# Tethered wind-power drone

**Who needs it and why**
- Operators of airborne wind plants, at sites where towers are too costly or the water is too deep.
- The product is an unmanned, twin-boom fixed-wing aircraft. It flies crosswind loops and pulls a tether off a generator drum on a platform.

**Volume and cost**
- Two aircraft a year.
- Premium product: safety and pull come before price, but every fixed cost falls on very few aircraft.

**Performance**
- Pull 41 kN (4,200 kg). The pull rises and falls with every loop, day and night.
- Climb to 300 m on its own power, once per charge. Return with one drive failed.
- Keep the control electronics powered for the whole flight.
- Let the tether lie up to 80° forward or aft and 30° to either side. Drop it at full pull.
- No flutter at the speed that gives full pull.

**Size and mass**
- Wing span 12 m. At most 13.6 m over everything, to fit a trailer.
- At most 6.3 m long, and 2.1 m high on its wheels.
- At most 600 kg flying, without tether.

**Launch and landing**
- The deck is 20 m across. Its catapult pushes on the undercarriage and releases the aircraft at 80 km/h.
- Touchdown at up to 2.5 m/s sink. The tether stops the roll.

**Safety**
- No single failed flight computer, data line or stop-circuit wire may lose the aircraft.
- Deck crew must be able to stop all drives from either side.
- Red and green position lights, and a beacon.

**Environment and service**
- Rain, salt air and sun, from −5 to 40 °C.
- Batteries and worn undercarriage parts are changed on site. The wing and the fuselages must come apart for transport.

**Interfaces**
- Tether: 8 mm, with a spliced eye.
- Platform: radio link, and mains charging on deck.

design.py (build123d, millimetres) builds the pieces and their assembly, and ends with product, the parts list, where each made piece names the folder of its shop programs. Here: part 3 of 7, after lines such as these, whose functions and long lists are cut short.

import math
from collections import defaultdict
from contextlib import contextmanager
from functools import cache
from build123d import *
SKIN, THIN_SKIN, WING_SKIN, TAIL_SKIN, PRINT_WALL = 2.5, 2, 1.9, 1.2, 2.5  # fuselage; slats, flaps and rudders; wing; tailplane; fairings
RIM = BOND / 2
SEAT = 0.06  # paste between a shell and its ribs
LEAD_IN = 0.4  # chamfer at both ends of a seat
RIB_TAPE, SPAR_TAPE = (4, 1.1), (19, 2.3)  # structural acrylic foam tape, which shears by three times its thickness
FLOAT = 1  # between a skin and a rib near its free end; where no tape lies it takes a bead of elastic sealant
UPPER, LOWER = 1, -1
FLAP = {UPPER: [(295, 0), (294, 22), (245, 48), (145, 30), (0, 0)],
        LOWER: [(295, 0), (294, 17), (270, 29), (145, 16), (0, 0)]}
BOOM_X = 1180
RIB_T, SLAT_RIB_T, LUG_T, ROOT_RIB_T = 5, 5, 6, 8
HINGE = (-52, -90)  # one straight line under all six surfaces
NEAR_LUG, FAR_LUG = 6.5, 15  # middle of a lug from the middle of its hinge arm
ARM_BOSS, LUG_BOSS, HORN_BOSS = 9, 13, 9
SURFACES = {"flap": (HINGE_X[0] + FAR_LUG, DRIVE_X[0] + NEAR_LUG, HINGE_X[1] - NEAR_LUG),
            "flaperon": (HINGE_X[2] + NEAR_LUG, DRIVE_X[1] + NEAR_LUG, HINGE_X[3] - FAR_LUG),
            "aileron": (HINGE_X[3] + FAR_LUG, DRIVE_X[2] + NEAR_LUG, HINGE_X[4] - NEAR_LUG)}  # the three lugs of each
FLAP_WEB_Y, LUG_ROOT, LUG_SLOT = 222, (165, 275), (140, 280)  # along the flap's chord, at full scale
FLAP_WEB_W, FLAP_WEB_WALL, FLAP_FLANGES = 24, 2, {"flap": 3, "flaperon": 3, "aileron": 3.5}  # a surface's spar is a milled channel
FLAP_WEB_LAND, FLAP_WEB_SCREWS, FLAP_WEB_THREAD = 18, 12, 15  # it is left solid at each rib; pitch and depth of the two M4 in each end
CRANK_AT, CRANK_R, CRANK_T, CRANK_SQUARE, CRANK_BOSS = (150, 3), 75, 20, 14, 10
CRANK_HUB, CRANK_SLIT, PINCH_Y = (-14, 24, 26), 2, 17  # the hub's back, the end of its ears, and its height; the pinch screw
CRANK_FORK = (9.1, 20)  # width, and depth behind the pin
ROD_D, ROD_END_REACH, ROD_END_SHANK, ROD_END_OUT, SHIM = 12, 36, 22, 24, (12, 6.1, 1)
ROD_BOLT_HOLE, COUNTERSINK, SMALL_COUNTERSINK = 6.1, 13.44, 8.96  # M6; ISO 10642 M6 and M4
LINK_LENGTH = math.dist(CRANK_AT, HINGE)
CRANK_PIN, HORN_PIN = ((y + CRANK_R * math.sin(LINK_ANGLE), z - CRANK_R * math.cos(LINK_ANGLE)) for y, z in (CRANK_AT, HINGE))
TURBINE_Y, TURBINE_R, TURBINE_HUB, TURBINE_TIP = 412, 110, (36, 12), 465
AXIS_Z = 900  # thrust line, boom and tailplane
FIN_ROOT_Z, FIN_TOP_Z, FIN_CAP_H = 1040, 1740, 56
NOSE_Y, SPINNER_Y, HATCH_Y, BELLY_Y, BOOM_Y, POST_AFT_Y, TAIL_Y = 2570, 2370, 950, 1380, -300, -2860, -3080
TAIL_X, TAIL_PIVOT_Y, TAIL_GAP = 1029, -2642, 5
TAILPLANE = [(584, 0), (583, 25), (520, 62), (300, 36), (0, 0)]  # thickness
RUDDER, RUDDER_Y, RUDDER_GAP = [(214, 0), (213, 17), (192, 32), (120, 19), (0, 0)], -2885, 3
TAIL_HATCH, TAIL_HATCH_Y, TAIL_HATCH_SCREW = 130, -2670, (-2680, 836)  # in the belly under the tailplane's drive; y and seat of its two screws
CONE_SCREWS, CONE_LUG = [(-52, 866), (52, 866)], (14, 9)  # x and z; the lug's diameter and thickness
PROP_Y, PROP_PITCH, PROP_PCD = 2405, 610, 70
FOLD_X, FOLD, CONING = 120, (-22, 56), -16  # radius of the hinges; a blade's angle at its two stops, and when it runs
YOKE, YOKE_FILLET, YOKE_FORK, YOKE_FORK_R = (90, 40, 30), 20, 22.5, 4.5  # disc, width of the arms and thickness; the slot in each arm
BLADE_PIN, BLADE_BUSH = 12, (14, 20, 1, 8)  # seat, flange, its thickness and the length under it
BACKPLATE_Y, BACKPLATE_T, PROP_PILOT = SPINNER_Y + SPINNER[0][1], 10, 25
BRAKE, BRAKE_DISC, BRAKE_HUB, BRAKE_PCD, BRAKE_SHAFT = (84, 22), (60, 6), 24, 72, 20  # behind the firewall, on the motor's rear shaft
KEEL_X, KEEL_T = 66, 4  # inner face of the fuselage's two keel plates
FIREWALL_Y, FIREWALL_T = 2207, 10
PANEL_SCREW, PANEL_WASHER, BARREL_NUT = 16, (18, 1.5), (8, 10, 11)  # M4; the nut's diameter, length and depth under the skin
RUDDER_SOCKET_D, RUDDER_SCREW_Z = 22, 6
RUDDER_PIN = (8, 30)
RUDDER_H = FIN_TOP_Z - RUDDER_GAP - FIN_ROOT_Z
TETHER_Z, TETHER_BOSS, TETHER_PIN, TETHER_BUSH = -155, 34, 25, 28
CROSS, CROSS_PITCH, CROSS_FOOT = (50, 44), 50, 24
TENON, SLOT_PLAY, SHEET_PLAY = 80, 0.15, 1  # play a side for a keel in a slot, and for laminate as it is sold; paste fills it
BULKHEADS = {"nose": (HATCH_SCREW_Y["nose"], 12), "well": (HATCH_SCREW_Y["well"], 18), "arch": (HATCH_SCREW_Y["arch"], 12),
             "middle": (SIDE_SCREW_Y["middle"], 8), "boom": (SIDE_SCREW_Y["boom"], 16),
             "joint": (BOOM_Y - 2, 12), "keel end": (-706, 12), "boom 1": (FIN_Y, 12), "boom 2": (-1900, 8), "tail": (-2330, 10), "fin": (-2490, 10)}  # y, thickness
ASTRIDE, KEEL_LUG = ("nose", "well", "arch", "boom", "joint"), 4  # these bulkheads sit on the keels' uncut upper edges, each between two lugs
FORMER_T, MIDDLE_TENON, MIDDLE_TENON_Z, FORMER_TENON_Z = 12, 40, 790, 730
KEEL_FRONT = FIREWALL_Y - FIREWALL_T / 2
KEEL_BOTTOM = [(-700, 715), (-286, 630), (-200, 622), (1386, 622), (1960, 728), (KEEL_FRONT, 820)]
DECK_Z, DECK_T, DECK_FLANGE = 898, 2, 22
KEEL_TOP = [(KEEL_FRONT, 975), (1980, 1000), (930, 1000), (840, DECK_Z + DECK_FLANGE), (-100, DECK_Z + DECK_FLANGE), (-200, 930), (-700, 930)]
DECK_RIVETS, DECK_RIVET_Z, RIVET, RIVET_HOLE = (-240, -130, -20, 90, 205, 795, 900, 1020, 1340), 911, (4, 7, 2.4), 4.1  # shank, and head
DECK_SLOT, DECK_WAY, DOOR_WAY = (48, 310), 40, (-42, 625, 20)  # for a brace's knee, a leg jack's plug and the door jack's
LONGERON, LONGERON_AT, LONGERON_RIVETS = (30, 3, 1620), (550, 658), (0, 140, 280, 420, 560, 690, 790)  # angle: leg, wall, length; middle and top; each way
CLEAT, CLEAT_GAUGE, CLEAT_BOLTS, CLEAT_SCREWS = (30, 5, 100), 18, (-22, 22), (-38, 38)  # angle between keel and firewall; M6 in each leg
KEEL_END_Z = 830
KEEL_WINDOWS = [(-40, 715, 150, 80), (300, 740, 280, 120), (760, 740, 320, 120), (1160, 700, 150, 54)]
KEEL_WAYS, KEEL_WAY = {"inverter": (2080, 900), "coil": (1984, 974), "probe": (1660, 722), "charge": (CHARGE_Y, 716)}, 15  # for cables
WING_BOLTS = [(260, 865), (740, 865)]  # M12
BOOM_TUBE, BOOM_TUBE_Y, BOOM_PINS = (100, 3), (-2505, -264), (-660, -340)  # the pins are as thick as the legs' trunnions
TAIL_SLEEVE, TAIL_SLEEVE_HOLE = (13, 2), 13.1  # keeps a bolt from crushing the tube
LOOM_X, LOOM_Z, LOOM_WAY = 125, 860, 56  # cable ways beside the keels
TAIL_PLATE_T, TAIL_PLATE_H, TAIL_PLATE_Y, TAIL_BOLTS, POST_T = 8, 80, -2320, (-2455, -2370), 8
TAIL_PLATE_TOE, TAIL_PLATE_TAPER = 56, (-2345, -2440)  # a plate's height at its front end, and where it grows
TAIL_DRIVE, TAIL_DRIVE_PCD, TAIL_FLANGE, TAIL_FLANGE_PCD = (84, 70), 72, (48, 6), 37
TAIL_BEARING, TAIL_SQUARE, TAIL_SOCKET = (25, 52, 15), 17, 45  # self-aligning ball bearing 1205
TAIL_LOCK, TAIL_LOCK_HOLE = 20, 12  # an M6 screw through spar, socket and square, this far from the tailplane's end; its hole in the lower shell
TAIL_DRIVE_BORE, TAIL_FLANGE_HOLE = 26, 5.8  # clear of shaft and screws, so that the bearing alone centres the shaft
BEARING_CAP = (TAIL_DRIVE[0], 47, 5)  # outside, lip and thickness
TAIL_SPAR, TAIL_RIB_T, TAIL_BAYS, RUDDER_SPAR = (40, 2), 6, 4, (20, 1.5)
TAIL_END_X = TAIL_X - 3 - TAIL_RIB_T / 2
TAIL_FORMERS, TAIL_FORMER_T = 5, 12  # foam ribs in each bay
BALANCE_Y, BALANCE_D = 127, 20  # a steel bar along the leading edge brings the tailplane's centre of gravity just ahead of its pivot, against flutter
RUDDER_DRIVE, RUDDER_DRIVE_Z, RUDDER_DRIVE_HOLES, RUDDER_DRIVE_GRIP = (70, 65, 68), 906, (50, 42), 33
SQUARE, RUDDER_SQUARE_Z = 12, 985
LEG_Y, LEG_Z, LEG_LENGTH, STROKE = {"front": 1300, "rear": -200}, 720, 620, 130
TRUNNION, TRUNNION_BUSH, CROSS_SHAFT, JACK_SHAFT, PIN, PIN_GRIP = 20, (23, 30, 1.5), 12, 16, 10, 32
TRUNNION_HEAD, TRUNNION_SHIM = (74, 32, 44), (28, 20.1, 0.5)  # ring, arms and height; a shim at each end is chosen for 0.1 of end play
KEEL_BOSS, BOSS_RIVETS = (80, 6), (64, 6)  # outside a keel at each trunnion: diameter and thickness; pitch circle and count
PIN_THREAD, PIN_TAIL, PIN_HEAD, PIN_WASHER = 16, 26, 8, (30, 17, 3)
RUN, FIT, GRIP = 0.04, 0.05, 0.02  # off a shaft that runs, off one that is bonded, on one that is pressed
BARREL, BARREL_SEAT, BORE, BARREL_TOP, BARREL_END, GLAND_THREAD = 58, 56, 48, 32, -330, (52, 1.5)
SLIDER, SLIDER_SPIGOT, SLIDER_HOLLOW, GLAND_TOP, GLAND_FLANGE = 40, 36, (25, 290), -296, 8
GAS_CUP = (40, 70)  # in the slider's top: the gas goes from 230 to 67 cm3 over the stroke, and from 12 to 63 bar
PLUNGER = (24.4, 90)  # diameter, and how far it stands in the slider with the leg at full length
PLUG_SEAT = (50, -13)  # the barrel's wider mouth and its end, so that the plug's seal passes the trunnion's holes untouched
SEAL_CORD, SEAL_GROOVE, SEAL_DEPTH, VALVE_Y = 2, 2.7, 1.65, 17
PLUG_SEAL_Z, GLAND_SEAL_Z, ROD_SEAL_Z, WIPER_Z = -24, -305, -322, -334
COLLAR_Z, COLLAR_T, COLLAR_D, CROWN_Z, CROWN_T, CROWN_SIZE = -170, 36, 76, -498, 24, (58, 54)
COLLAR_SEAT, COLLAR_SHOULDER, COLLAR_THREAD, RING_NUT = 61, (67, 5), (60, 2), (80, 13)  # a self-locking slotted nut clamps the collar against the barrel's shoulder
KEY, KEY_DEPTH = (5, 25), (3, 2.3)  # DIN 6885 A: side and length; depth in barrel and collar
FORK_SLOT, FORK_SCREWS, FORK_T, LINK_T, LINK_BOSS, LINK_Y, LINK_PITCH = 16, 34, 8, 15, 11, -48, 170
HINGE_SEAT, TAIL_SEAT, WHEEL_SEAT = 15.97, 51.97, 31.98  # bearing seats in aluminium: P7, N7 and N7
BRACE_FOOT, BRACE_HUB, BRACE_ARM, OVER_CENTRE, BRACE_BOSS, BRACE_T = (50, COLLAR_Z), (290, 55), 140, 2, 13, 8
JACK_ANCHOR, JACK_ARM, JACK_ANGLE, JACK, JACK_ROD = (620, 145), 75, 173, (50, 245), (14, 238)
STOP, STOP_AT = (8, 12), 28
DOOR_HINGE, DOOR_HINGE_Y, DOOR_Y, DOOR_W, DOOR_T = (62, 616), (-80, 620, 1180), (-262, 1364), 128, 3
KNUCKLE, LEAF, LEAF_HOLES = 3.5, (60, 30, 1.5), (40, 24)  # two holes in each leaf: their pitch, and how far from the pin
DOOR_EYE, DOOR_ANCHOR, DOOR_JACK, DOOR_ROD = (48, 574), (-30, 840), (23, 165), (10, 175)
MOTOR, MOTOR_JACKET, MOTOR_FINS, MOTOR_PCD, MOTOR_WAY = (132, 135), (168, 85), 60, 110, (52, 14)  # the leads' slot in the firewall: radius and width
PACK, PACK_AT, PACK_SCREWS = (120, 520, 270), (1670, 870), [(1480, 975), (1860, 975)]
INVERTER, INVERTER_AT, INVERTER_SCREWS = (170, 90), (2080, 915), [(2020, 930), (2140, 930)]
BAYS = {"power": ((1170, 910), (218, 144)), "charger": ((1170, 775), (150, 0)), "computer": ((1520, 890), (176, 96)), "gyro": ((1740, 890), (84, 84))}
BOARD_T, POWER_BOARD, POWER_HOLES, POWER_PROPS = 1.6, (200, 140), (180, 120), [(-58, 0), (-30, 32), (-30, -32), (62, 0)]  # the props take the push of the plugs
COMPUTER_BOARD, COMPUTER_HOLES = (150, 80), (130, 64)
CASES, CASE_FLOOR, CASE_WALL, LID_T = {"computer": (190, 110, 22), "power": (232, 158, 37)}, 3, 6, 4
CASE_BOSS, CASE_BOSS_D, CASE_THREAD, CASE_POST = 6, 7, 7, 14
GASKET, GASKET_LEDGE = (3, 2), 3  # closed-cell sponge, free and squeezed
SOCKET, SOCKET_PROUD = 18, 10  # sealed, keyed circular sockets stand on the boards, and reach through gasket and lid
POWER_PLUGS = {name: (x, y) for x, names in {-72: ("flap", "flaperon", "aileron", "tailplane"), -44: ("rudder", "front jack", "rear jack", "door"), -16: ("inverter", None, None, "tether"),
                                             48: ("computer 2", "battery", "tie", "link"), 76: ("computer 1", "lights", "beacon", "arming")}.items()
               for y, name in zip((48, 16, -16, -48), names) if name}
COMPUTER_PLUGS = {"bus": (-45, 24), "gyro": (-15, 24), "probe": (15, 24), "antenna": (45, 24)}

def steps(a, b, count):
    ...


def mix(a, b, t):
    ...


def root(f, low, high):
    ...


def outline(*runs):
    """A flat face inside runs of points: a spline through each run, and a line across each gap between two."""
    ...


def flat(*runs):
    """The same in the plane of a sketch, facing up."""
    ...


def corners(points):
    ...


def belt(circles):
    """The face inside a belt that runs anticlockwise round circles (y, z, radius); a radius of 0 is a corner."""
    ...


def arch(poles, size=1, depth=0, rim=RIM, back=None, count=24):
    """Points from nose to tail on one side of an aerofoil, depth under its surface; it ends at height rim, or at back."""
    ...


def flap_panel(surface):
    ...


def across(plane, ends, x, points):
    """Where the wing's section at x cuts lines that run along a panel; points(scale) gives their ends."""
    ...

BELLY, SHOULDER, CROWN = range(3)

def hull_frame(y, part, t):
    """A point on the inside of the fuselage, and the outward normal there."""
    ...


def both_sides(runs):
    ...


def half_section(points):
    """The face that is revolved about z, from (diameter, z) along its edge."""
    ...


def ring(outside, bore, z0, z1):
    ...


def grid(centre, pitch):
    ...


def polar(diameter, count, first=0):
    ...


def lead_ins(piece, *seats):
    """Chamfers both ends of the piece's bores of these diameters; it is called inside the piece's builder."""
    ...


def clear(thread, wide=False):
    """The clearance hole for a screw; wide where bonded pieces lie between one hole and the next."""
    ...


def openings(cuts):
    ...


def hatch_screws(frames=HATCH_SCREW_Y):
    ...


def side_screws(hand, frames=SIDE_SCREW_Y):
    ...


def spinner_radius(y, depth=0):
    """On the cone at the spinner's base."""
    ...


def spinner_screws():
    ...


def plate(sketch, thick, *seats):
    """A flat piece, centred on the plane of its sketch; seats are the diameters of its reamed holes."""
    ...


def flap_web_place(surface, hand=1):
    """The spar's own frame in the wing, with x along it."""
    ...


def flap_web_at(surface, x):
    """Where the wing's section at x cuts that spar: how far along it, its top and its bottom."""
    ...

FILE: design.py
def flap_web_end(surface, k):
    """Against end rib k, 0 or 2."""
    return flap_web_at(surface, SURFACES[surface][k] + (1 - k) * (LUG_T / 2 + 2 * SEAT))


def flap_web_screws(surface, k):
    """In the spar's own frame."""
    along, top, bottom = flap_web_end(surface, k)
    return [(along, *p) for p in grid((0, (top + bottom) / 2), (FLAP_WEB_SCREWS, 0))]


def end_rib_screws(surface, k):
    """The same in the wing's section."""
    return [(p.Y, p.Z) for screw in flap_web_screws(surface, k) for p in [(flap_web_place(surface) * Pos(screw)).position]]


def flap_web_pockets(surface):
    """Between the ribs, in the spar's elevation."""
    lugs, flange, pockets = SURFACES[surface], FLAP_FLANGES[surface], []
    for a, b in zip(lugs, lugs[1:]):
        (x0, top0, low0), (x1, top1, low1) = (flap_web_at(surface, x + way * (LUG_T / 2 + FLAP_WEB_LAND)) for x, way in ((a, 1), (b, -1)))
        face = corners([(x0, low0 + flange), (x1, low1 + flange), (x1, top1 - flange), (x0, top0 - flange)])
        pockets.append(face.fillet_2d(2.6, face.vertices()))
    return pockets


@cache
def make_flap_web(surface):
    """A channel whose flanges carry the air load from hinge to hinge."""
    (x0, top0, low0), (x1, top1, low1) = (flap_web_end(surface, k) for k in (0, 2))
    with BuildPart() as web:
        with BuildSketch(Plane.XZ):
            add(corners([(x0, low0), (x1, low1), (x1, top1), (x0, top0)]))
        extrude(amount=FLAP_WEB_W / 2, both=True)
        with BuildSketch(Plane.XZ.offset(-FLAP_WEB_W / 2)):
            add(flap_web_pockets(surface))
        extrude(amount=FLAP_WEB_W - FLAP_WEB_WALL, mode=Mode.SUBTRACT)
        with Locations([Plane(p, z_dir=(1, 0, 0)) for k in (0, 2) for p in flap_web_screws(surface, k)]):
            Cylinder(2, 2 * FLAP_WEB_THREAD, mode=Mode.SUBTRACT)  # M4
    return web.part


def spar_tape_length(surface):
    lugs = SURFACES[surface]
    return round(min(b - a for a, b in zip(lugs, lugs[1:])) - 25, -1)


def make_spar_tape(surface):
    with BuildPart() as tape:
        Box(spar_tape_length(surface), *SPAR_TAPE, align=ON_END)
    return tape.part


@cache
def flap_rib_blank(surface, k):
    """Rib k of three, with a lug under the skin for the hinge's bearing. The middle one has the pushrod's horn as well, and alone is bonded to the shells;
    the other two are screwed to the spar's ends, and the shells grow past them."""
    (plane, ends), x, gap = flap_panel(surface), SURFACES[surface][k], SEAT if k == 1 else FLOAT
    at = lambda points, where=x: across(plane, ends, where, points)
    upper, lower = (at(lambda size: [(a, side * b) for a, b in arch(FLAP[side], size, THIN_SKIN + gap, 2, 85 * size, 16)], x + LUG_T / 2) for side in (UPPER, LOWER))
    rear, front = at(lambda size: [(a * size, 0) for a in LUG_ROOT])
    along, _, bottom = flap_web_at(surface, x)
    notch = [(flap_web_place(surface) * Pos(along, way * (FLAP_WEB_W / 2 + SEAT), z)).position for way, z in ((-1, 40), (-1, bottom - SEAT), (1, bottom - SEAT), (1, 40))]
    with BuildSketch(Plane.YZ, mode=Mode.PRIVATE) as side:
        add([flat(upper, lower[::-1]), belt([(*rear, 0), (*HINGE, LUG_BOSS), (*front, 0)])])
        if k == 1:
            add(belt([(*HINGE, LUG_BOSS), (*HORN_PIN, HORN_BOSS)]))
            with Locations(HORN_PIN):
                Circle(ROD_BOLT_HOLE / 2, mode=Mode.SUBTRACT)
            add(corners([(p.Y, p.Z) for p in notch]), mode=Mode.SUBTRACT)
        with Locations(HINGE):
            Circle(HINGE_SEAT / 2, mode=Mode.SUBTRACT)
    return plate(side.sketch, LUG_T, HINGE_SEAT)


def make_flap_rib(surface, k):
    """An end rib is countersunk from both sides, and so serves either wing."""
    blank = flap_rib_blank(surface, k)
    with BuildPart() as rib:
        add(blank)
        if k != 1:
            with Locations([Plane((way * LUG_T / 2, *p), z_dir=(way, 0, 0)) for p in end_rib_screws(surface, k) for way in (1, -1)]):
                CounterSinkHole(clear(4) / 2, SMALL_COUNTERSINK / 2, counter_sink_angle=90)
    return rib.part


def crank_blank():
    rear, ear, high = CRANK_HUB
    with BuildSketch(Plane.YZ, mode=Mode.PRIVATE) as side:
        with Locations(((rear + ear) / 2, 0)):
            RectangleRounded(ear - rear, high, 2)
        with Locations((0, -CRANK_R / 2)):
            SlotCenterToCenter(CRANK_R, 2 * CRANK_BOSS, rotation=90)
    return plate(side.sketch, CRANK_T)


def make_crank():
    """Its slit hub is pinched onto the actuator's square, without play; its fork holds the rod end in double shear."""
    blank, high, (slot, deep) = crank_blank(), CRANK_HUB[2], CRANK_FORK
    with BuildPart() as crank:
        add(blank)
        Box(2 * CRANK_T, CRANK_SQUARE, CRANK_SQUARE, mode=Mode.SUBTRACT)
        with BuildSketch(Plane.XZ):
            with Locations((0, -CRANK_R)):
                SlotOverall(2 * deep, slot, rotation=90)
        extrude(amount=CRANK_T, both=True, mode=Mode.SUBTRACT)
        with Locations(Plane((-CRANK_T / 2, 0, -CRANK_R), z_dir=(-1, 0, 0))):
            CounterSinkHole(ROD_BOLT_HOLE / 2, COUNTERSINK / 2, counter_sink_angle=90)
        with Locations((0, PINCH_Y, 0)):
            Box(2 * CRANK_T, 2 * PINCH_Y, CRANK_SLIT, mode=Mode.SUBTRACT)
            Cylinder(3, high, mode=Mode.SUBTRACT)  # M6
            Cylinder(clear(6) / 2, high / 2, align=(Align.CENTER, Align.CENTER, Align.MAX), mode=Mode.SUBTRACT)
    return crank.part


def make_pushrod():
    long, deep = LINK_LENGTH - 2 * ROD_END_OUT, ROD_END_REACH - ROD_END_OUT + 6
    with BuildPart() as rod:
        revolve(half_section([(6, 0), (ROD_D - 1, 0), (ROD_D, 0.5), (ROD_D, long - 0.5), (ROD_D - 1, long), (6, long), (6, long - deep),
                              (0, long - deep), (0, deep), (6, deep)]), Axis.Z)  # M6 at both ends
    return rod.part


def sleeve(outside, bore, long):
    with BuildPart() as piece:
        revolve(ring(outside, bore, 0, long), Axis.Z)
    return piece.part


def make_hinge_spacer():
    return sleeve(12, clear(8), FAR_LUG - NEAR_LUG)


CLIPS = {PIN: (8, 16, 1), CROSS_SHAFT: (9, 18.5, 1.1), JACK_SHAFT: (12, 23, 1.3)}  # DIN 6799: groove, outside, thickness


def make_link_pin():
    """A pin with its head below z = 0, a groove for a retaining ring just past its grip, and a lead-in."""
    seat, _, clip = CLIPS[PIN]
    shank, head, start = PIN - RUN, PIN + 6, PIN_GRIP + 0.3
    end = start + clip + 0.1
    with BuildPart() as pin:
        revolve(half_section([(0, -3), (head - 1, -3), (head, -2.5), (head, 0), (shank, 0), (shank, start), (seat, start), (seat, end), (shank, end),
                              (shank, end + 1.7), (shank - 1.6, end + 2.5), (0, end + 2.5)]), Axis.Z)
    return pin.part


def make_shoulder_pin(d, grip):
    """The nut's washer seats on a shoulder just past the grip; the head takes a tommy bar."""
    shank, head, start, thread = d - RUN, d + 8, grip + 0.3, PIN_THREAD
    with BuildPart() as pin:
        revolve(half_section([(0, -PIN_HEAD), (head - 1, -PIN_HEAD), (head, 0.5 - PIN_HEAD), (head, 0), (shank, 0), (shank, start - 0.5), (shank - 1, start), (thread, start),
                              *groove(thread, 1.5, start + 4, -4), (thread, start + PIN_TAIL - 1.5), (thread - 3, start + PIN_TAIL), (0, start + PIN_TAIL)]), Axis.Z)
        with Locations(Plane.YZ * Pos(0, -PIN_HEAD / 2)):
            Hole(2)
    return pin.part


def make_gimbal_cross():
    wide, long = CROSS
    with BuildPart() as cross:
        with BuildSketch(Plane.YZ):
            Circle(long / 2)
            Rectangle(long, CROSS_PITCH + CROSS_FOOT, align=(Align.CENTER, Align.MAX))
            Circle(TETHER_BUSH / 2, mode=Mode.SUBTRACT)
        extrude(amount=wide / 2, both=True)
        with Locations(Plane.XZ * Pos(0, -CROSS_PITCH)):
            Hole(TETHER_BUSH / 2)
        lead_ins(cross, TETHER_BUSH)
    return cross.part


# ======================================================================================================================
# Fuselage frame
# ======================================================================================================================

def frame_outline(y, thick, top=None):
    """A bulkhead's edge in (x, z): square cut, it touches the tapering shell with one of its faces. top cuts it short."""
    def point(part, t):
        (x, _, z), (nx, ny, nz) = hull_frame(y, part, t)
        flat_part = math.hypot(nx, nz)
        back_by = (SEAT + abs(ny) * thick / 2) / flat_part ** 2
        return x - nx * back_by, z - nz * back_by
    ends = {part: 1 for part in (BELLY, SHOULDER, CROWN)}
    if top:
        last = SHOULDER if point(SHOULDER, 1)[1] > top else CROWN
        ends = {part: 1 for part in range(last)} | {last: root(lambda t: point(last, t)[1] - top, 0, 0.9 + 0.1 * (last == SHOULDER))}
    runs = [[point(part, t) for t in steps(0.04 * (part == BELLY), end - 0.06 * (part == CROWN and not top), 12)] for part, end in ends.items()]
    for a, b in zip(runs, runs[1:]):
        a[-1] = b[0] = min(a[-1], b[0])
    return flat(*both_sides(runs))


def slot_down(x0, x1, top):
    """A slot that is open below; its end is relieved for the cutter."""
    with BuildSketch(mode=Mode.PRIVATE) as slot:
        with Locations(((x0 + x1) / 2, top)):
            Rectangle(x1 - x0, top, align=(Align.CENTER, Align.MAX))
        with Locations(((x0 + x1) / 2, top - 2.5)):
            SlotCenterToCenter(x1 - x0, 5)
    return slot.sketch


def window(x, z, wide, high, radius):
    return Pos(x, z) * openings([(0, 0, wide, high, radius)])


def keel_top(y):
    return next(mix(a, b, (y - a[0]) / (b[0] - a[0]))[1] for a, b in zip(KEEL_TOP, KEEL_TOP[1:]) if y >= b[0])


def cover_screws(name):
    return [*hatch_screws([name]), *side_screws(1, [name]), *side_screws(-1, [name])]


def barrel_nut_at(seat):
    """The middle of the nut under a cover's screw, with z along the nut and x toward the screw."""
    return Plane(seat.origin - seat.z_dir * BARREL_NUT[2], seat.z_dir, Vector(0, 1, 0) - seat.z_dir * seat.z_dir.Y)

def frame_plate(y, thick, faces, cuts, seats=()):
    """A bulkhead of laminate. The covers' screws pass freely into its edge, and pull on barrel nuts that lie across its plies."""
    with BuildPart() as bulkhead:
        with BuildSketch(Plane.XZ.offset(-y - thick / 2)):
            add(faces)
            add(cuts, mode=Mode.SUBTRACT)
        extrude(amount=thick)
        for seat in seats:
            with Locations(seat):
                Cylinder(clear(4) / 2, 2 * (PANEL_SCREW + 2), mode=Mode.SUBTRACT)
            with Locations(barrel_nut_at(seat)):
                Cylinder(BARREL_NUT[0] / 2, 2 * thick, mode=Mode.SUBTRACT)
    return bulkhead.part


@cache
def make_bulkhead(name):
    y, thick = BULKHEADS[name]
    ways = [window(hand * LOOM_X, LOOM_Z, LOOM_WAY, 2 * LOOM_WAY, LOOM_WAY / 2 - 1) for hand in (1, -1)]
    tube = window(0, AXIS_Z, *[BOOM_TUBE[0] + 2 * SEAT] * 2, BOOM_TUBE[0] / 2 + SEAT)
    plates = window(0, AXIS_Z, BOOM_TUBE[0] + 2 * (TAIL_PLATE_T + SEAT), (TAIL_PLATE_TOE if name == "tail" else TAIL_PLATE_H) + 8, 4)
    beside = [window(hand * (LOOM_X - 18), LOOM_Z, 40, 70, 19) for hand in (1, -1)]
    slots = [sorted((hand * (KEEL_X - SLOT_PLAY), hand * (KEEL_X + KEEL_T + SLOT_PLAY))) for hand in (-1, 1)]
    cuts = {"nose": [window(0, 915, 100, 170, 20), window(0, 770, 90, 80, 20), *beside],
            "well": [window(0, 900, 90, 200, 25), window(0, 700, 90, 110, 25), *ways],
            "arch": [window(0, LONGERON_AT[1] + SHEET_PLAY - 50, 2 * (KEEL_X + KEEL_T + LONGERON[0] + 5), 100, 5), *ways],
            **dict.fromkeys(("boom", "joint"), [tube, window(0, 730, 90, 150, 25), *beside]),
            "keel end": [tube, window(0, 760, 90, 110, 25)],
            **dict.fromkeys(("tail", "fin"), [tube, plates])}.get(name, [tube])
    if name in ASTRIDE:
        cuts += [slot_down(*slot, keel_top(y)) for slot in ([(slots[0][0], slots[1][1])] if name == "arch" else slots)]
    if name == "keel end":
        cuts += [window(sum(slot) / 2, KEEL_END_Z, slot[1] - slot[0], TENON + 6, 2) for slot in slots]
    return frame_plate(y, thick, frame_outline(y, thick, {"tail": 1050, "fin": 1250}.get(name)), cuts, cover_screws(name))


def tenon(shoulder, way, z):
    """A tenon that reaches from a shoulder through a keel, and the cutter's reliefs in its two corners."""
    x0, x1, z0, z1 = shoulder - way, shoulder + way * (KEEL_T - 0.2), z - MIDDLE_TENON / 2, z + MIDDLE_TENON / 2
    return corners([(x0, z0), (x1, z0), (x1, z1), (x0, z1)]), [window(shoulder, level, 5, 5, 2.5) for level in (z0 - 2.5, z1 + 2.5)]


def make_middle_bulkhead():
    """Between the keels, under the deck; the door's jack hangs on it."""
    (right, right_reliefs), (other, other_reliefs) = (tenon(way * KEEL_X, way, MIDDLE_TENON_Z) for way in (1, -1))
    web = corners([(-KEEL_X, LONGERON_AT[1]), (KEEL_X, LONGERON_AT[1]), (KEEL_X, DECK_Z), (-KEEL_X, DECK_Z)])
    return frame_plate(*BULKHEADS["middle"], [web, right, other], [window(0, 735, 80, 110, 25), window(*DOOR_ANCHOR, PIN, PIN, PIN / 2), *right_reliefs, *other_reliefs])


def make_former(hand):
    """Stands on the longeron beside the middle bulkhead, and carries the side shell."""
    y, outside = BULKHEADS["middle"][0], hand * (KEEL_X + KEEL_T)
    peg, reliefs = tenon(outside, -hand, FORMER_TENON_Z)
    toe, ledge = outside + hand * (LONGERON[0] + 3), LONGERON_AT[1]
    edge = frame_outline(y, FORMER_T, DECK_Z) & corners([(outside, ledge), (toe, ledge), (toe, 0), (hand * 250, 0), (hand * 250, DECK_Z - 4), (outside, DECK_Z - 4)])
    return frame_plate(y, FORMER_T, [edge, peg], [window(hand * LOOM_X, LOOM_Z - 28, LOOM_WAY, 100, 15), *reliefs], side_screws(hand, ["middle"]))


def make_firewall():
    edge = frame_outline(FIREWALL_Y, FIREWALL_T)
    with BuildPart() as wall:
        with BuildSketch(Plane.XZ.offset(-FIREWALL_Y)):
            add(edge)
            with Locations((0, AXIS_Z)):
                Circle(BRAKE_SHAFT / 2 + 3, mode=Mode.SUBTRACT)
                SlotArc(Edge.make_circle(MOTOR_WAY[0], start_angle=65, end_angle=115), MOTOR_WAY[1], mode=Mode.SUBTRACT)
                with Locations(polar(BRAKE_PCD, 3, 90)):
                    Circle(2, mode=Mode.SUBTRACT)  # M4
                with Locations(polar(MOTOR_PCD, 4, 45)):
                    Circle(clear(8) / 2, mode=Mode.SUBTRACT)
                with GridLocations(2 * KEEL_X, 0, 2, 1):
                    Rectangle(2 * (KEEL_T + SLOT_PLAY), MIDDLE_TENON + 2 * SLOT_PLAY, mode=Mode.SUBTRACT)
                with Locations([(way * (KEEL_X + KEEL_T + CLEAT_GAUGE), z) for way in (1, -1) for z in CLEAT_SCREWS]):
                    Circle(3, mode=Mode.SUBTRACT)  # M6
                with PolarLocations(0, 2):  # the air from the motor's jacket
                    SlotArc(Edge.make_circle((MOTOR_JACKET[0] + MOTOR[0]) / 4 + 1, start_angle=45, end_angle=135), (MOTOR_JACKET[0] - MOTOR[0]) / 2 - 2, mode=Mode.SUBTRACT)
        extrude(amount=FIREWALL_T / 2, both=True)
        with Locations(cover_screws("firewall")):
            Cylinder(2, 2 * (PANEL_SCREW + 3.5), mode=Mode.SUBTRACT)  # M4
    return wall.part


def angle_bar(size, hole, along_x, along_y):
    """Extruded angle with its heel on the z axis, and holes at these heights through the leg along x and the leg along y."""
    leg, wall, long = size
    with BuildPart() as bar:
        with BuildSketch():
            add(corners([(0, 0), (leg, 0), (leg, wall), (wall, wall), (wall, leg), (0, leg)]))
        extrude(amount=long / 2, both=True)
        with Locations([plane * Pos(CLEAT_GAUGE, z) for plane, places in ((Plane.XZ, along_x), (Plane.YZ, along_y)) for z in places]):
            Cylinder(hole / 2, 3 * wall, mode=Mode.SUBTRACT)
    return bar.part


def make_cleat():
    return angle_bar(CLEAT, clear(6), CLEAT_SCREWS, CLEAT_BOLTS)


LONGERON_HOLES = sorted({way * y for y in LONGERON_RIVETS for way in (1, -1)})


def make_longeron():
    """Keeps a keel's lower edge from buckling beside the open wheel well. The screws of the door's hinges pass through it."""
    bar = angle_bar(LONGERON, RIVET_HOLE, (), LONGERON_HOLES)
    with BuildPart() as longeron:
        add(bar)
        with Locations([Plane.YZ * Pos(LONGERON_AT[1] - z, y - LONGERON_AT[0]) for y, z in HINGE_HOLES[UPPER]]):
            Hole(clear(4) / 2)
    return longeron.part


DECK_Y = [y + way * (thick / 2 + SHEET_PLAY) for (y, thick), way in ((BULKHEADS["boom"], 1), (BULKHEADS["well"], -1))]


def make_deck():
    """A channel that roofs the wheel well. It is the keels' shear web against the side loads of nose and fin."""
    top, (x, y, d) = DECK_Z + DECK_FLANGE, DOOR_WAY
    cuts = [(0, leg_point(leg, BRACE_HUB)[0], *DECK_SLOT, 20) for leg in LEG_Y] + [(x, y, d, d, d / 2)]
    cuts = openings(cuts + [(0, leg_point(leg, (JACK_ANCHOR[0] - 52, 0))[0], DECK_WAY, DECK_WAY, DECK_WAY / 2) for leg in LEG_Y])
    with BuildPart() as deck:
        with BuildSketch(Plane.XZ.offset(-DECK_Y[1])):
            with Locations((0, top)):
                RectangleRounded(2 * KEEL_X, 2 * DECK_FLANGE, 2 * DECK_T)
                RectangleRounded(2 * (KEEL_X - DECK_T), 2 * (DECK_FLANGE - DECK_T), DECK_T, mode=Mode.SUBTRACT)
                Rectangle(3 * KEEL_X, 2 * DECK_FLANGE, align=(Align.CENTER, Align.MIN), mode=Mode.SUBTRACT)
        extrude(amount=DECK_Y[1] - DECK_Y[0])
        extrude(cuts, amount=top, mode=Mode.SUBTRACT)
        with Locations([Plane.YZ * Pos(y, DECK_RIVET_Z) for y in DECK_RIVETS]):
            Hole(RIVET_HOLE / 2)
    return deck.part


def leg_point(leg, point):
    """A point of a leg's drawing, in the fuselage: (y, z)."""
    return LEG_Y[leg] + point[0] * (1 if leg == "rear" else -1), LEG_Z + point[1]


KEEL_RIVETS = {DECK_T: [(y, DECK_RIVET_Z) for y in DECK_RIVETS], LONGERON[1]: [(LONGERON_AT[0] + y, LONGERON_AT[1] - CLEAT_GAUGE) for y in LONGERON_HOLES],
               KEEL_BOSS[1]: [(y + a, LEG_Z + b) for y in LEG_Y.values() for a, b in polar(*BOSS_RIVETS)]}  # by the wall that they hold
KEEL_CLEAT_BOLTS = [(KEEL_FRONT - CLEAT_GAUGE, AXIS_Z + z) for z in CLEAT_BOLTS]
HINGE_HOLES = {side: [p for y in DOOR_HINGE_Y for p in grid((y, DOOR_HINGE[1] + side * LEAF_HOLES[1]), (LEAF_HOLES[0], 0))] for side in (UPPER, LOWER)}  # in keel and door


def keel_holes():
    return {TRUNNION_BUSH[0]: [leg_point(leg, (0, 0)) for leg in LEG_Y], CROSS_SHAFT: [leg_point(leg, BRACE_HUB) for leg in LEG_Y], JACK_SHAFT: [leg_point(leg, JACK_ANCHOR) for leg in LEG_Y],
            clear(12, wide=True): WING_BOLTS, TRUNNION: [(y, AXIS_Z) for y in BOOM_PINS], clear(8, wide=True): PACK_SCREWS, clear(5): INVERTER_SCREWS, clear(6): KEEL_CLEAT_BOLTS,
            clear(4): HINGE_HOLES[UPPER], KEEL_WAY: list(KEEL_WAYS.values()), RIVET_HOLE: [p for row in KEEL_RIVETS.values() for p in row], 4: [p for bay in BAYS.values() for p in grid(*bay)]}  # M4


def make_keel():
    """Carries the legs, the battery and the avionics, and joins the boom to the wing."""
    (end_y, end_t), nose_y = BULKHEADS["keel end"], FIREWALL_Y
    with BuildSketch(Plane.YZ, mode=Mode.PRIVATE) as keel:
        add(corners(KEEL_BOTTOM + KEEL_TOP))
        for y, z, thick, high in ((nose_y, AXIS_Z, FIREWALL_T - 0.5, MIDDLE_TENON), (end_y, KEEL_END_Z, end_t, TENON)):
            with Locations((y - math.copysign(1, y), z)):
                Rectangle(thick + 1.5, high)
        for y, thick in (BULKHEADS[name] for name in ASTRIDE):
            with Locations(grid((y, keel_top(y)), (thick + 2 * SHEET_PLAY + KEEL_LUG, 0))):
                SlotOverall(3 * KEEL_LUG, KEEL_LUG, rotation=90)
        for z, thick in ((MIDDLE_TENON_Z, BULKHEADS["middle"][1]), (FORMER_TENON_Z, FORMER_T)):
            with Locations((BULKHEADS["middle"][0], z)):
                RectangleRounded(thick + 2 * SHEET_PLAY, MIDDLE_TENON + 2 * SLOT_PLAY, SHEET_PLAY, mode=Mode.SUBTRACT)
        for y, z, wide, high in KEEL_WINDOWS:
            with Locations((y, z)):
                RectangleRounded(wide, high, 25, mode=Mode.SUBTRACT)
        for d, places in keel_holes().items():
            with Locations(places):
                Circle(d / 2, mode=Mode.SUBTRACT)
    return plate(keel.sketch, KEEL_T, TRUNNION_BUSH[0], TRUNNION, CROSS_SHAFT, JACK_SHAFT)


def make_keel_boss():
    """Bonded and riveted to a keel on a mandrel, so that one long bush lies in both."""
    with BuildSketch(Plane.YZ, mode=Mode.PRIVATE) as boss:
        Circle(KEEL_BOSS[0] / 2)
        Circle(TRUNNION_BUSH[0] / 2, mode=Mode.SUBTRACT)
        with Locations(polar(*BOSS_RIVETS)):
            Circle(RIVET_HOLE / 2, mode=Mode.SUBTRACT)
    return plate(boss.sketch, KEEL_BOSS[1], TRUNNION_BUSH[0])


def tube(size, long):
    return sleeve(size[0], size[0] - 2 * size[1], long)


def make_boom_tube():
    with BuildPart() as boom:
        with BuildSketch(Plane.ZX.offset(BOOM_TUBE_Y[0])):
            Circle(BOOM_TUBE[0] / 2)
            Circle(BOOM_TUBE[0] / 2 - BOOM_TUBE[1], mode=Mode.SUBTRACT)
        extrude(amount=BOOM_TUBE_Y[1] - BOOM_TUBE_Y[0])
        for d, places in ((TRUNNION, BOOM_PINS), (TAIL_SLEEVE_HOLE, TAIL_BOLTS)):
            with Locations([Plane.YZ * Pos(y, 0) for y in places]):
                Hole(d / 2)
    return boom.part


def make_tail_sleeve():
    return tube(TAIL_SLEEVE, BOOM_TUBE[0])


# ======================================================================================================================
# Tail
# ======================================================================================================================

TAIL_PLATE_X = BOOM_TUBE[0] / 2 + TAIL_PLATE_T / 2


def make_tail_plate():
    """The inner one of a pair holds the tailplane's bearing, the outer one its actuator."""
    edge = [(y, high / 2) for y, high in zip((TAIL_PLATE_Y, *TAIL_PLATE_TAPER, POST_AFT_Y + POST_T), [TAIL_PLATE_TOE] * 2 + [TAIL_PLATE_H] * 2)]
    with BuildSketch(Plane.YZ, mode=Mode.PRIVATE) as side:
        add(corners(edge + [(y, -z) for y, z in edge[::-1]]))
        with Locations((TAIL_PLATE_Y, 0)):
            Rectangle(TAIL_PLATE_Y - POST_AFT_Y - 0.5, TAIL_PLATE_H / 2, align=(Align.MAX, Align.CENTER))
        with Locations([(y, 0) for y in TAIL_BOLTS]):
            Circle(clear(8) / 2, mode=Mode.SUBTRACT)
        with Locations((TAIL_PIVOT_Y, 0)):
            Circle(TAIL_SEAT / 2, mode=Mode.SUBTRACT)
            with Locations(polar(TAIL_DRIVE_PCD, 4, 45)):
                Circle(clear(5) / 2, mode=Mode.SUBTRACT)
        with Locations((TAIL_PIVOT_Y - 125, 0)):
            SlotOverall(110, 40, mode=Mode.SUBTRACT)
        with Locations((TAIL_PIVOT_Y + 90, 0)):
            SlotOverall(84, 36, mode=Mode.SUBTRACT)
    with BuildPart() as tail_plate:
        add(plate(side.sketch, TAIL_PLATE_T, TAIL_SEAT))
        with Locations((0, TAIL_HATCH_SCREW[0], -TAIL_PLATE_H / 2)):
            Cylinder(2, 2 * 11, mode=Mode.SUBTRACT)  # M4
    return tail_plate.part


def make_bearing_cap():
    """One on each face of the inner tail plate keeps the bearing's outer ring in its seat."""
    (outside, lip, thick), recess, deep = BEARING_CAP, TAIL_BEARING[1] + 0.2, (TAIL_BEARING[2] - TAIL_PLATE_T) / 2 + FIT
    with BuildPart() as cap:
        revolve(half_section([(recess + 1, 0), (outside, 0), (outside, thick), (lip, thick), (lip, deep), (recess, deep), (recess, 0.5)]), Axis.Z)
        with Locations(polar(TAIL_DRIVE_PCD, 4, 45)):
            Hole(clear(5) / 2)
    return cap.part


def make_fin_post():
    y = POST_AFT_Y + POST_T / 2
    edge = frame_outline(y, POST_T, FIN_TOP_Z + RIM)
    with BuildPart() as post:
        with BuildSketch(Plane.XZ.offset(-y)):
            add(edge)
            with Locations((0, AXIS_Z)):
                with GridLocations(2 * TAIL_PLATE_X, 0, 2, 1):
                    Rectangle(TAIL_PLATE_T + 0.2, TAIL_PLATE_H / 2 + 0.2, mode=Mode.SUBTRACT)
            with Locations((0, RUDDER_DRIVE_Z - SQUARE / 2)):
                SlotCenterToCenter(SQUARE, 24, rotation=90, mode=Mode.SUBTRACT)  # lets the actuator's plug down, to free its square
            with Locations(grid((0, RUDDER_DRIVE_Z), RUDDER_DRIVE_HOLES) + CONE_SCREWS):
                Circle(2, mode=Mode.SUBTRACT)  # M4
        extrude(amount=POST_T / 2, both=True)
    return post.part


TAIL_FLANGE_X = BOOM_TUBE[0] / 2 + TAIL_PLATE_T + 1
TAIL_SHAFT = TAIL_FLANGE_X + BOOM_X - TAIL_X - 0.2  # from its flange to just short of the tailplane


def make_tail_shaft():
    """Bolted to the actuator's output; its square drives the tailplane, which is screwed to it and so ties the two booms together."""
    (flange, thick), d, end = TAIL_FLANGE, TAIL_BEARING[0] - GRIP, TAIL_SHAFT + TAIL_SOCKET - 5
    with BuildPart() as shaft:
        revolve(half_section([(0, -thick), (flange, -thick), (flange, 0), (d, 0), (d, TAIL_SHAFT - 1), (d - 2, TAIL_SHAFT), (d - 2, end - 4), (TAIL_SQUARE - 2, end), (0, end)]), Axis.Z)
        with BuildSketch(Plane.XY.offset(TAIL_SHAFT)):
            Circle(d)
            Rectangle(TAIL_SQUARE - FIT, TAIL_SQUARE - FIT, mode=Mode.SUBTRACT)
        extrude(amount=TAIL_SOCKET, mode=Mode.SUBTRACT)
        with Locations(polar(TAIL_FLANGE_PCD, 4, 45)):
            Hole(TAIL_FLANGE_HOLE / 2)
        with Locations(Plane.XZ * Pos(0, TAIL_FLANGE_X + BOOM_X - TAIL_X + TAIL_LOCK)):
            Hole(3)  # M6
    return shaft.part


def make_tail_socket():
    d = TAIL_SPAR[0] - 2 * TAIL_SPAR[1] - 2 * FIT
    with BuildPart() as socket:
        revolve(half_section([(0, 0), (TAIL_SPAR[0], 0), (TAIL_SPAR[0], 3), (d, 3), (d, TAIL_SOCKET - 1), (d - 2, TAIL_SOCKET), (0, TAIL_SOCKET)]), Axis.Z)
        Box(TAIL_SQUARE, TAIL_SQUARE, 3 * TAIL_SOCKET, mode=Mode.SUBTRACT)
        with Locations(Plane.XZ * Pos(0, TAIL_LOCK)):
            Hole(clear(6) / 2)
    return socket.part


def make_tail_spar():
    long, (d, wall) = 2 * (TAIL_X - 3), TAIL_SPAR
    with BuildPart() as spar:
        revolve(ring(d, d - 2 * wall, 0, long), Axis.Z)
        with Locations([Plane.XZ * Pos(0, long / 2 + hand * (TAIL_X - TAIL_LOCK)) for hand in (1, -1)]):
            Cylinder(clear(6) / 2, d, align=ON_END, mode=Mode.SUBTRACT)
    return spar.part


def surface_rib(poles, edge, spar, tail, holes=(), skin=THIN_SKIN, thick=TAIL_RIB_T):
    runs = [[(edge + a, side * b) for a, b in arch(poles, 1, skin + SEAT, 3, tail, 16)[::side]] for side in (UPPER, LOWER)]
    with BuildSketch(Plane.YZ, mode=Mode.PRIVATE) as rib:
        add(flat(*runs))
        for y, d in [(0, spar + 2 * SEAT), *holes]:
            with Locations((y, 0)):
                Circle(d / 2, mode=Mode.SUBTRACT)
    return plate(rib.sketch, thick)


BALANCE_HOLE = (BALANCE_Y, BALANCE_D + 2 * SEAT)


def make_tailplane_rib():
    return surface_rib(TAILPLANE, TAIL_Y - TAIL_PIVOT_Y, TAIL_SPAR[0], 40, [BALANCE_HOLE, (70, 36), (-80, 44), (-160, 38), (-235, 26)], TAIL_SKIN)


def make_tailplane_end():
    """It closes the shells, and moves with them; it stands clear of the spar."""
    return surface_rib(TAILPLANE, TAIL_Y - TAIL_PIVOT_Y, TAIL_SPAR[0] + 2 * (FLOAT - SEAT), 30, skin=TAIL_SKIN)


def make_tailplane_former():
    """Rigid foam. It ties the two shells to each other, and hands their air load and torque to the spar."""
    return surface_rib(TAILPLANE, TAIL_Y - TAIL_PIVOT_Y, TAIL_SPAR[0], 40, [BALANCE_HOLE], TAIL_SKIN, TAIL_FORMER_T)


def make_balance_bar():
    with BuildPart() as bar:
        Cylinder(BALANCE_D / 2, 2 * (TAIL_END_X - TAIL_RIB_T - 2))
    return bar.part


def make_rudder_rib():
    return surface_rib(RUDDER, TAIL_Y - RUDDER_Y, RUDDER_SPAR[0], 25)


def make_rudder_spar():
    return tube(RUDDER_SPAR, RUDDER_H - 2)


RUDDER_SPIGOT = RUDDER_SPAR[0] - 2 * RUDDER_SPAR[1] - 2 * FIT


def make_rudder_socket():
    """Reaches down from the rudder's spar onto the actuator's square."""
    long, d = FIN_ROOT_Z - RUDDER_SQUARE_Z, RUDDER_SPIGOT
    with BuildPart() as socket:
        revolve(half_section([(SQUARE, 0), (RUDDER_SOCKET_D, 0), (RUDDER_SOCKET_D, long), (d, long), (d, long + 39), (d - 2, long + 40), (0, long + 40),
                              (0, 22), (SQUARE, 22)]), Axis.Z)
        Box(SQUARE + FIT, SQUARE + FIT, 14, align=(Align.CENTER, Align.CENTER, Align.MIN), mode=Mode.SUBTRACT)
        with Locations(Plane.YZ * Pos(0, RUDDER_SCREW_Z)):
            Cylinder(2, RUDDER_SOCKET_D, align=(Align.CENTER, Align.CENTER, Align.MIN), mode=Mode.SUBTRACT)  # M4
    return socket.part


def make_rudder_pivot():
    d, pin = RUDDER_SPIGOT, RUDDER_PIN[0]
    top = 2 + RUDDER_GAP + RUDDER_PIN[1] / 2
    with BuildPart() as pivot:
        revolve(half_section([(0, -30), (d - 2, -30), (d, -29), (d, 0), (RUDDER_SPAR[0], 0), (RUDDER_SPAR[0], 1.5 + RUDDER_GAP), (pin, 1.5 + RUDDER_GAP),
                              (pin, top - 1), (pin - 2, top), (0, top)]), Axis.Z)
    return pivot.part


# ======================================================================================================================
# Propeller and turbine fittings, avionics cases and boards
# ======================================================================================================================

BACKPLATE_HOLES = (140, 25)


def make_backplate():
    """Between the motor's flange and the yoke; the spinner is screwed to its rim."""
    rim = [(spinner_radius(y, PRINT_WALL + SEAT), y, 0) for y in (BACKPLATE_Y, BACKPLATE_Y + BACKPLATE_T)]
    boss = [(d / 2, y, 0) for d, y in ((YOKE[0], rim[1][1]), (YOKE[0], PROP_Y - YOKE[2] / 2), (PROP_PILOT, PROP_Y - YOKE[2] / 2), (PROP_PILOT, BACKPLATE_Y))]
    with BuildPart() as disc:
        revolve(outline(*([p] for p in rim + boss)), Axis.Y)
        for pitch, d, first in ((PROP_PCD, clear(8), 0), (*BACKPLATE_HOLES, 0)):
            with Locations([Plane.ZX * Pos(p) for p in polar(pitch, 6, first)]):
                Cylinder(d / 2, 3 * NOSE_Y, mode=Mode.SUBTRACT)
        with Locations(spinner_screws()):
            Cylinder(2, 2 * (PRINT_WALL + 12), mode=Mode.SUBTRACT)  # M4
    return disc.part


def yoke_blank():
    """As it is seen from ahead; y = 0 is its middle plane."""
    (disc, wide, thick), reach = YOKE, FOLD_X + YOKE[2] / 2
    with BuildPart() as blank:
        with BuildSketch(Plane.XZ) as plan:
            Circle(disc / 2)
            Rectangle(2 * reach + 1, wide)
            fillet([v for v in plan.vertices() if abs(v.X) < disc / 2], YOKE_FILLET)
            with GridLocations(2 * reach, 0, 2, 1):
                RectangleRounded(2 * thick, YOKE_FORK, YOKE_FORK_R, mode=Mode.SUBTRACT)
            Circle(PROP_PILOT / 2, mode=Mode.SUBTRACT)
        extrude(amount=thick / 2, both=True)
        lead_ins(blank, PROP_PILOT)
    return blank.part


def make_yoke():
    """A fork at each end carries a blade; the floor of its slot is the blade's stop both ways."""
    blank = yoke_blank()
    with BuildPart() as yoke:
        add(blank)
        with BuildSketch():
            SlotCenterToCenter(2 * FOLD_X, YOKE[2])
        extrude(amount=YOKE[0], both=True, mode=Mode.INTERSECT)
        with GridLocations(2 * FOLD_X, 0, 2, 1):
            Hole(BLADE_PIN / 2)
        chamfer([edge for edge in yoke.edges().filter_by(GeomType.CIRCLE) if edge.is_closed and abs(edge.arc_center.Z) > YOKE_FORK / 2 + 1], LEAD_IN)
        with Locations([Plane.ZX * Pos(p) for p in polar(PROP_PCD, 6)]):
            Hole(clear(8) / 2)
    return yoke.part


def make_turbine_nut():
    """A pointed nut that clamps the turbine's rotor on the generator's shaft."""
    long, r = TURBINE_TIP - TURBINE_Y - TURBINE_HUB[1] / 2, TURBINE_HUB[0] / 2
    with BuildPart() as nut:
        with BuildSketch(Plane.XZ):
            with BuildLine():
                Polyline((2, long), (0, long), (0, 18), (3, 18), (3, 0), (r, 0), (r, 8))  # M6
                TangentArc((r, 8), (2, long), tangent=(0, 1))
            make_face()
        revolve(axis=Axis.Z)
        with Locations([Plane.YZ.offset(way * r) * Pos(0, 4) for way in (1, -1)]):
            Cylinder(1.5, 12, mode=Mode.SUBTRACT)  # for a hook spanner
    return nut.part


BOARD_POSTS = {"power": grid((0, 0), POWER_HOLES) + POWER_PROPS, "computer": grid((0, 0), COMPUTER_HOLES)}
BOARD_PLUGS = {"power": POWER_PLUGS, "computer": COMPUTER_PLUGS}
BOARD_Z, BOARD_HOLE = CASE_FLOOR + CASE_BOSS, 3.2


def case_room(bay, more=0):
    """Length, width and corner radius of a case's pocket, grown by more."""
    long, wide, _ = CASES[bay]
    return long - 2 * (CASE_POST - more), wide - 2 * (CASE_WALL - more), 6 + more


def socket_top(bay):
    return CASES[bay][2] + LID_T + SOCKET_PROUD


def make_case(bay):
    """Keeps the weather off a board. The lid seats on its rim."""
    long, wide, high = CASES[bay]
    with BuildPart() as case:
        with BuildSketch():
            RectangleRounded(long, wide, 7)
        extrude(amount=high)
        for floor, more in ((CASE_FLOOR, 0), (high - GASKET[1], GASKET_LEDGE)):
            with BuildSketch(Plane.XY.offset(floor)):
                RectangleRounded(*case_room(bay, more))
            extrude(amount=high, mode=Mode.SUBTRACT)
        with Locations([(*p, BOARD_Z) for p in BOARD_POSTS[bay]]):
            Cylinder(CASE_BOSS_D / 2, CASE_BOSS, align=(Align.CENTER, Align.CENTER, Align.MAX))
            Hole(1.5, CASE_THREAD)  # M3
        with Locations(grid((0, 0), BAYS[bay][1])):
            Hole(clear(4) / 2)
    return case.part


def make_lid(bay):
    with BuildPart() as lid:
        with BuildSketch():
            RectangleRounded(*CASES[bay][:2], 7)
            with Locations(grid((0, 0), BAYS[bay][1])):
                Circle(clear(4) / 2, mode=Mode.SUBTRACT)
            with Locations(list(BOARD_PLUGS[bay].values())):
                Circle(SOCKET / 2 + 0.5, mode=Mode.SUBTRACT)
        extrude(amount=LID_T)
    return lid.part


def make_gasket(bay):
    """Stuck under the whole lid; its holes are stretched round the sockets."""
    with BuildPart() as gasket:
        with BuildSketch():
            RectangleRounded(*case_room(bay, GASKET_LEDGE - 0.25))
            with Locations(list(BOARD_PLUGS[bay].values())):
                Circle(SOCKET / 2 - 0.75, mode=Mode.SUBTRACT)
        extrude(amount=GASKET[0])
    return gasket.part


def bare_board(size, posts):
    with BuildPart() as board:
        with BuildSketch():
            Rectangle(*size)
            with Locations(posts):
                Circle(BOARD_HOLE / 2, mode=Mode.SUBTRACT)
        extrude(amount=BOARD_T)
    return board.part


def make_power_board():
    return bare_board(POWER_BOARD, BOARD_POSTS["power"])


def make_computer_board():
    return bare_board(COMPUTER_BOARD, BOARD_POSTS["computer"])


# ======================================================================================================================
# Legs and doors
# ======================================================================================================================

def brace_points():
    """Knee, stop and jack eye of the folding brace, with the leg down and the knee just past centre."""
    hub, foot = Vector(*BRACE_HUB), Vector(*BRACE_FOOT)
    along = (foot - hub).normalized()
    knee = hub + along * BRACE_ARM + Vector(-along.Y, along.X) * OVER_CENTRE
    lower = (foot - knee).normalized()
    stop = knee + lower * STOP_AT + Vector(lower.Y, -lower.X) * (BRACE_BOSS + STOP[1] / 2)
    eye = hub + Vector(JACK_ARM, 0).rotate(Axis.Z, JACK_ANGLE)
    return [(p.X, p.Y) for p in (knee, stop, eye)]


def jack_stroke():
    """How far the jack draws in to stow the leg."""
    knee, _, eye = brace_points()
    hub, stowed = Vector(*BRACE_HUB), Vector(-BRACE_FOOT[1], BRACE_FOOT[0])
    turned = lambda p, angle: hub + (Vector(*p) - hub).rotate(Axis.Z, -angle)
    angle = root(lambda a: (turned(knee, a) - stowed).length - math.dist(knee, BRACE_FOOT), 90, 170)
    return math.dist(eye, JACK_ANCHOR) - (turned(eye, angle) - Vector(*JACK_ANCHOR)).length


KNEE, BRACE_STOP, JACK_EYE = brace_points()
LINK_KNEE = (LINK_Y - math.sqrt(LINK_PITCH ** 2 - (COLLAR_Z - CROWN_Z) ** 2 / 4), (COLLAR_Z + CROWN_Z) / 2)
SLIDER_TOP, HUB_END = -BARREL_TOP - STROKE, KEEL_X - 0.25
COLLAR_THREAD_Z = (COLLAR_Z - COLLAR_T / 2 - RING_NUT[1] - 2, COLLAR_Z - COLLAR_T / 2 - 1)
KEY_SEAT = Plane((COLLAR_SEAT / 2 - KEY_DEPTH[0], 0, COLLAR_Z), (0, 0, 1), (1, 0, 0))


def groove(d, depth, z, wide=SEAL_GROOVE):
    """Four points of a half section that runs down a diameter."""
    return [(d, z + wide / 2), (d - 2 * depth, z + wide / 2), (d - 2 * depth, z - wide / 2), (d, z - wide / 2)]


def make_barrel():
    """Cylinder tube with a ground bore, a thread for the gland, and at each end of the bore a lead-in for a seal.
    Its wall is thicker at the collar's shoulder, keyed seat and thread, where a landing bends it most."""
    tube_d, thread, (mouth, level) = BARREL_SEAT, GLAND_THREAD[0], PLUG_SEAT
    seat, (rim, high), nut, top, foot = COLLAR_SEAT - RUN, COLLAR_SHOULDER, COLLAR_THREAD[0], COLLAR_Z + COLLAR_T / 2, COLLAR_THREAD_Z[0]
    with BuildPart() as barrel:
        revolve(half_section([(mouth + 1, BARREL_TOP), (BARREL - 1, BARREL_TOP), (BARREL - RUN, BARREL_TOP - 0.5), (BARREL - RUN, top + 3 * high), (rim, top + high), (rim, top), (seat, top),
                              (seat, COLLAR_THREAD_Z[1] + 4), (nut - 3, COLLAR_THREAD_Z[1] + 4), (nut - 3, COLLAR_THREAD_Z[1]), (nut, COLLAR_THREAD_Z[1]), (nut, foot), (tube_d, foot - 4),
                              (tube_d, BARREL_END + 0.5), (tube_d - 1, BARREL_END),
                              (thread, BARREL_END), (thread, BARREL_END + 15), (thread + 0.3, BARREL_END + 15), (thread + 0.3, BARREL_END + 18),
                              (BORE + 1.2, BARREL_END + 18), (BORE, BARREL_END + 20), (BORE, level - 4), (mouth, level), (mouth, BARREL_TOP - 1)]), Axis.Z)
        with Locations(Plane.YZ):
            Hole(TRUNNION / 2)
        with BuildSketch(KEY_SEAT):
            SlotOverall(KEY[1], KEY[0])
        extrude(amount=KEY[0], mode=Mode.SUBTRACT)
    return barrel.part


HEAD_X = KEEL_X - TRUNNION_BUSH[2] - TRUNNION_SHIM[2] - 0.05


def make_trunnion_head():
    """A yoke on the barrel's top that is as wide as the wheel well, so that the trunnion is sheared beside each bush and hardly bent."""
    d, arm, high = TRUNNION_HEAD
    with BuildPart() as head:
        with BuildSketch() as plan:
            Circle(d / 2)
            RectangleRounded(2 * HEAD_X, arm, 1)
            fillet([v for v in plan.vertices() if abs(v.X) < d / 2], 12)
        extrude(amount=high / 2, both=True)
        Hole(BARREL / 2)
        with Locations(Plane.YZ):
            Hole(TRUNNION / 2)
        lead_ins(head, BARREL, TRUNNION)
    return head.part

def make_barrel_plug():
    """Shuts the gas in; the trunnion alone holds it, so it comes out for a new seal. Its plunger damps a landing: it drives the oil out of the slider through the gap round it."""
    d, plunger, tip, seat, shoulder = BORE - FIT, PLUNGER[0], SLIDER_TOP - PLUNGER[1], PLUG_SEAT[0] - FIT, PLUG_SEAT[1] + 0.5
    with BuildPart() as plug:
        revolve(half_section([(0, BARREL_TOP + 4), (BARREL, BARREL_TOP + 4), (BARREL, BARREL_TOP), (seat, BARREL_TOP), (seat, shoulder), (d, shoulder - 1), *groove(d, SEAL_DEPTH, PLUG_SEAL_Z),
                              (d, 1 - BARREL_TOP), (d - 2, -BARREL_TOP), (plunger, -BARREL_TOP), (plunger, tip + 2), (plunger - 4, tip), (0, tip)]), Axis.Z)
        with Locations(Plane.YZ):
            Hole(TRUNNION / 2)
        with Locations((0, VALVE_Y, BARREL_TOP + 4)):
            Hole(4, 12)  # M8
            Hole(2.5)
    return plug.part


def make_gland():
    d, thread, end = BORE - FIT, GLAND_THREAD[0], BARREL_END - GLAND_FLANGE
    with BuildPart() as gland:
        revolve(half_section([(d - 2, GLAND_TOP), (d, GLAND_TOP - 1), *groove(d, SEAL_DEPTH, GLAND_SEAL_Z), (d, BARREL_END + 14), (thread - 2, BARREL_END + 14), (thread, BARREL_END + 13),
                              (thread, BARREL_END + 3), (d, BARREL_END + 3), (d, BARREL_END), (BARREL_SEAT, BARREL_END), (BARREL_SEAT, end), (SLIDER, end),
                              *groove(SLIDER, -SEAL_DEPTH, WIPER_Z)[::-1], *groove(SLIDER, -SEAL_DEPTH, ROD_SEAL_Z)[::-1], (SLIDER, GLAND_TOP - 1), (SLIDER + 2, GLAND_TOP)]), Axis.Z)
        with Locations([(*p, end) for p in polar(BORE + 2, 2)]):
            Cylinder(1.5, 8, mode=Mode.SUBTRACT)  # for a pin spanner
    return gland.part


CUP_FLOOR = SLIDER_TOP - GAS_CUP[1]
ORIFICE = (4, CUP_FLOOR - 6)
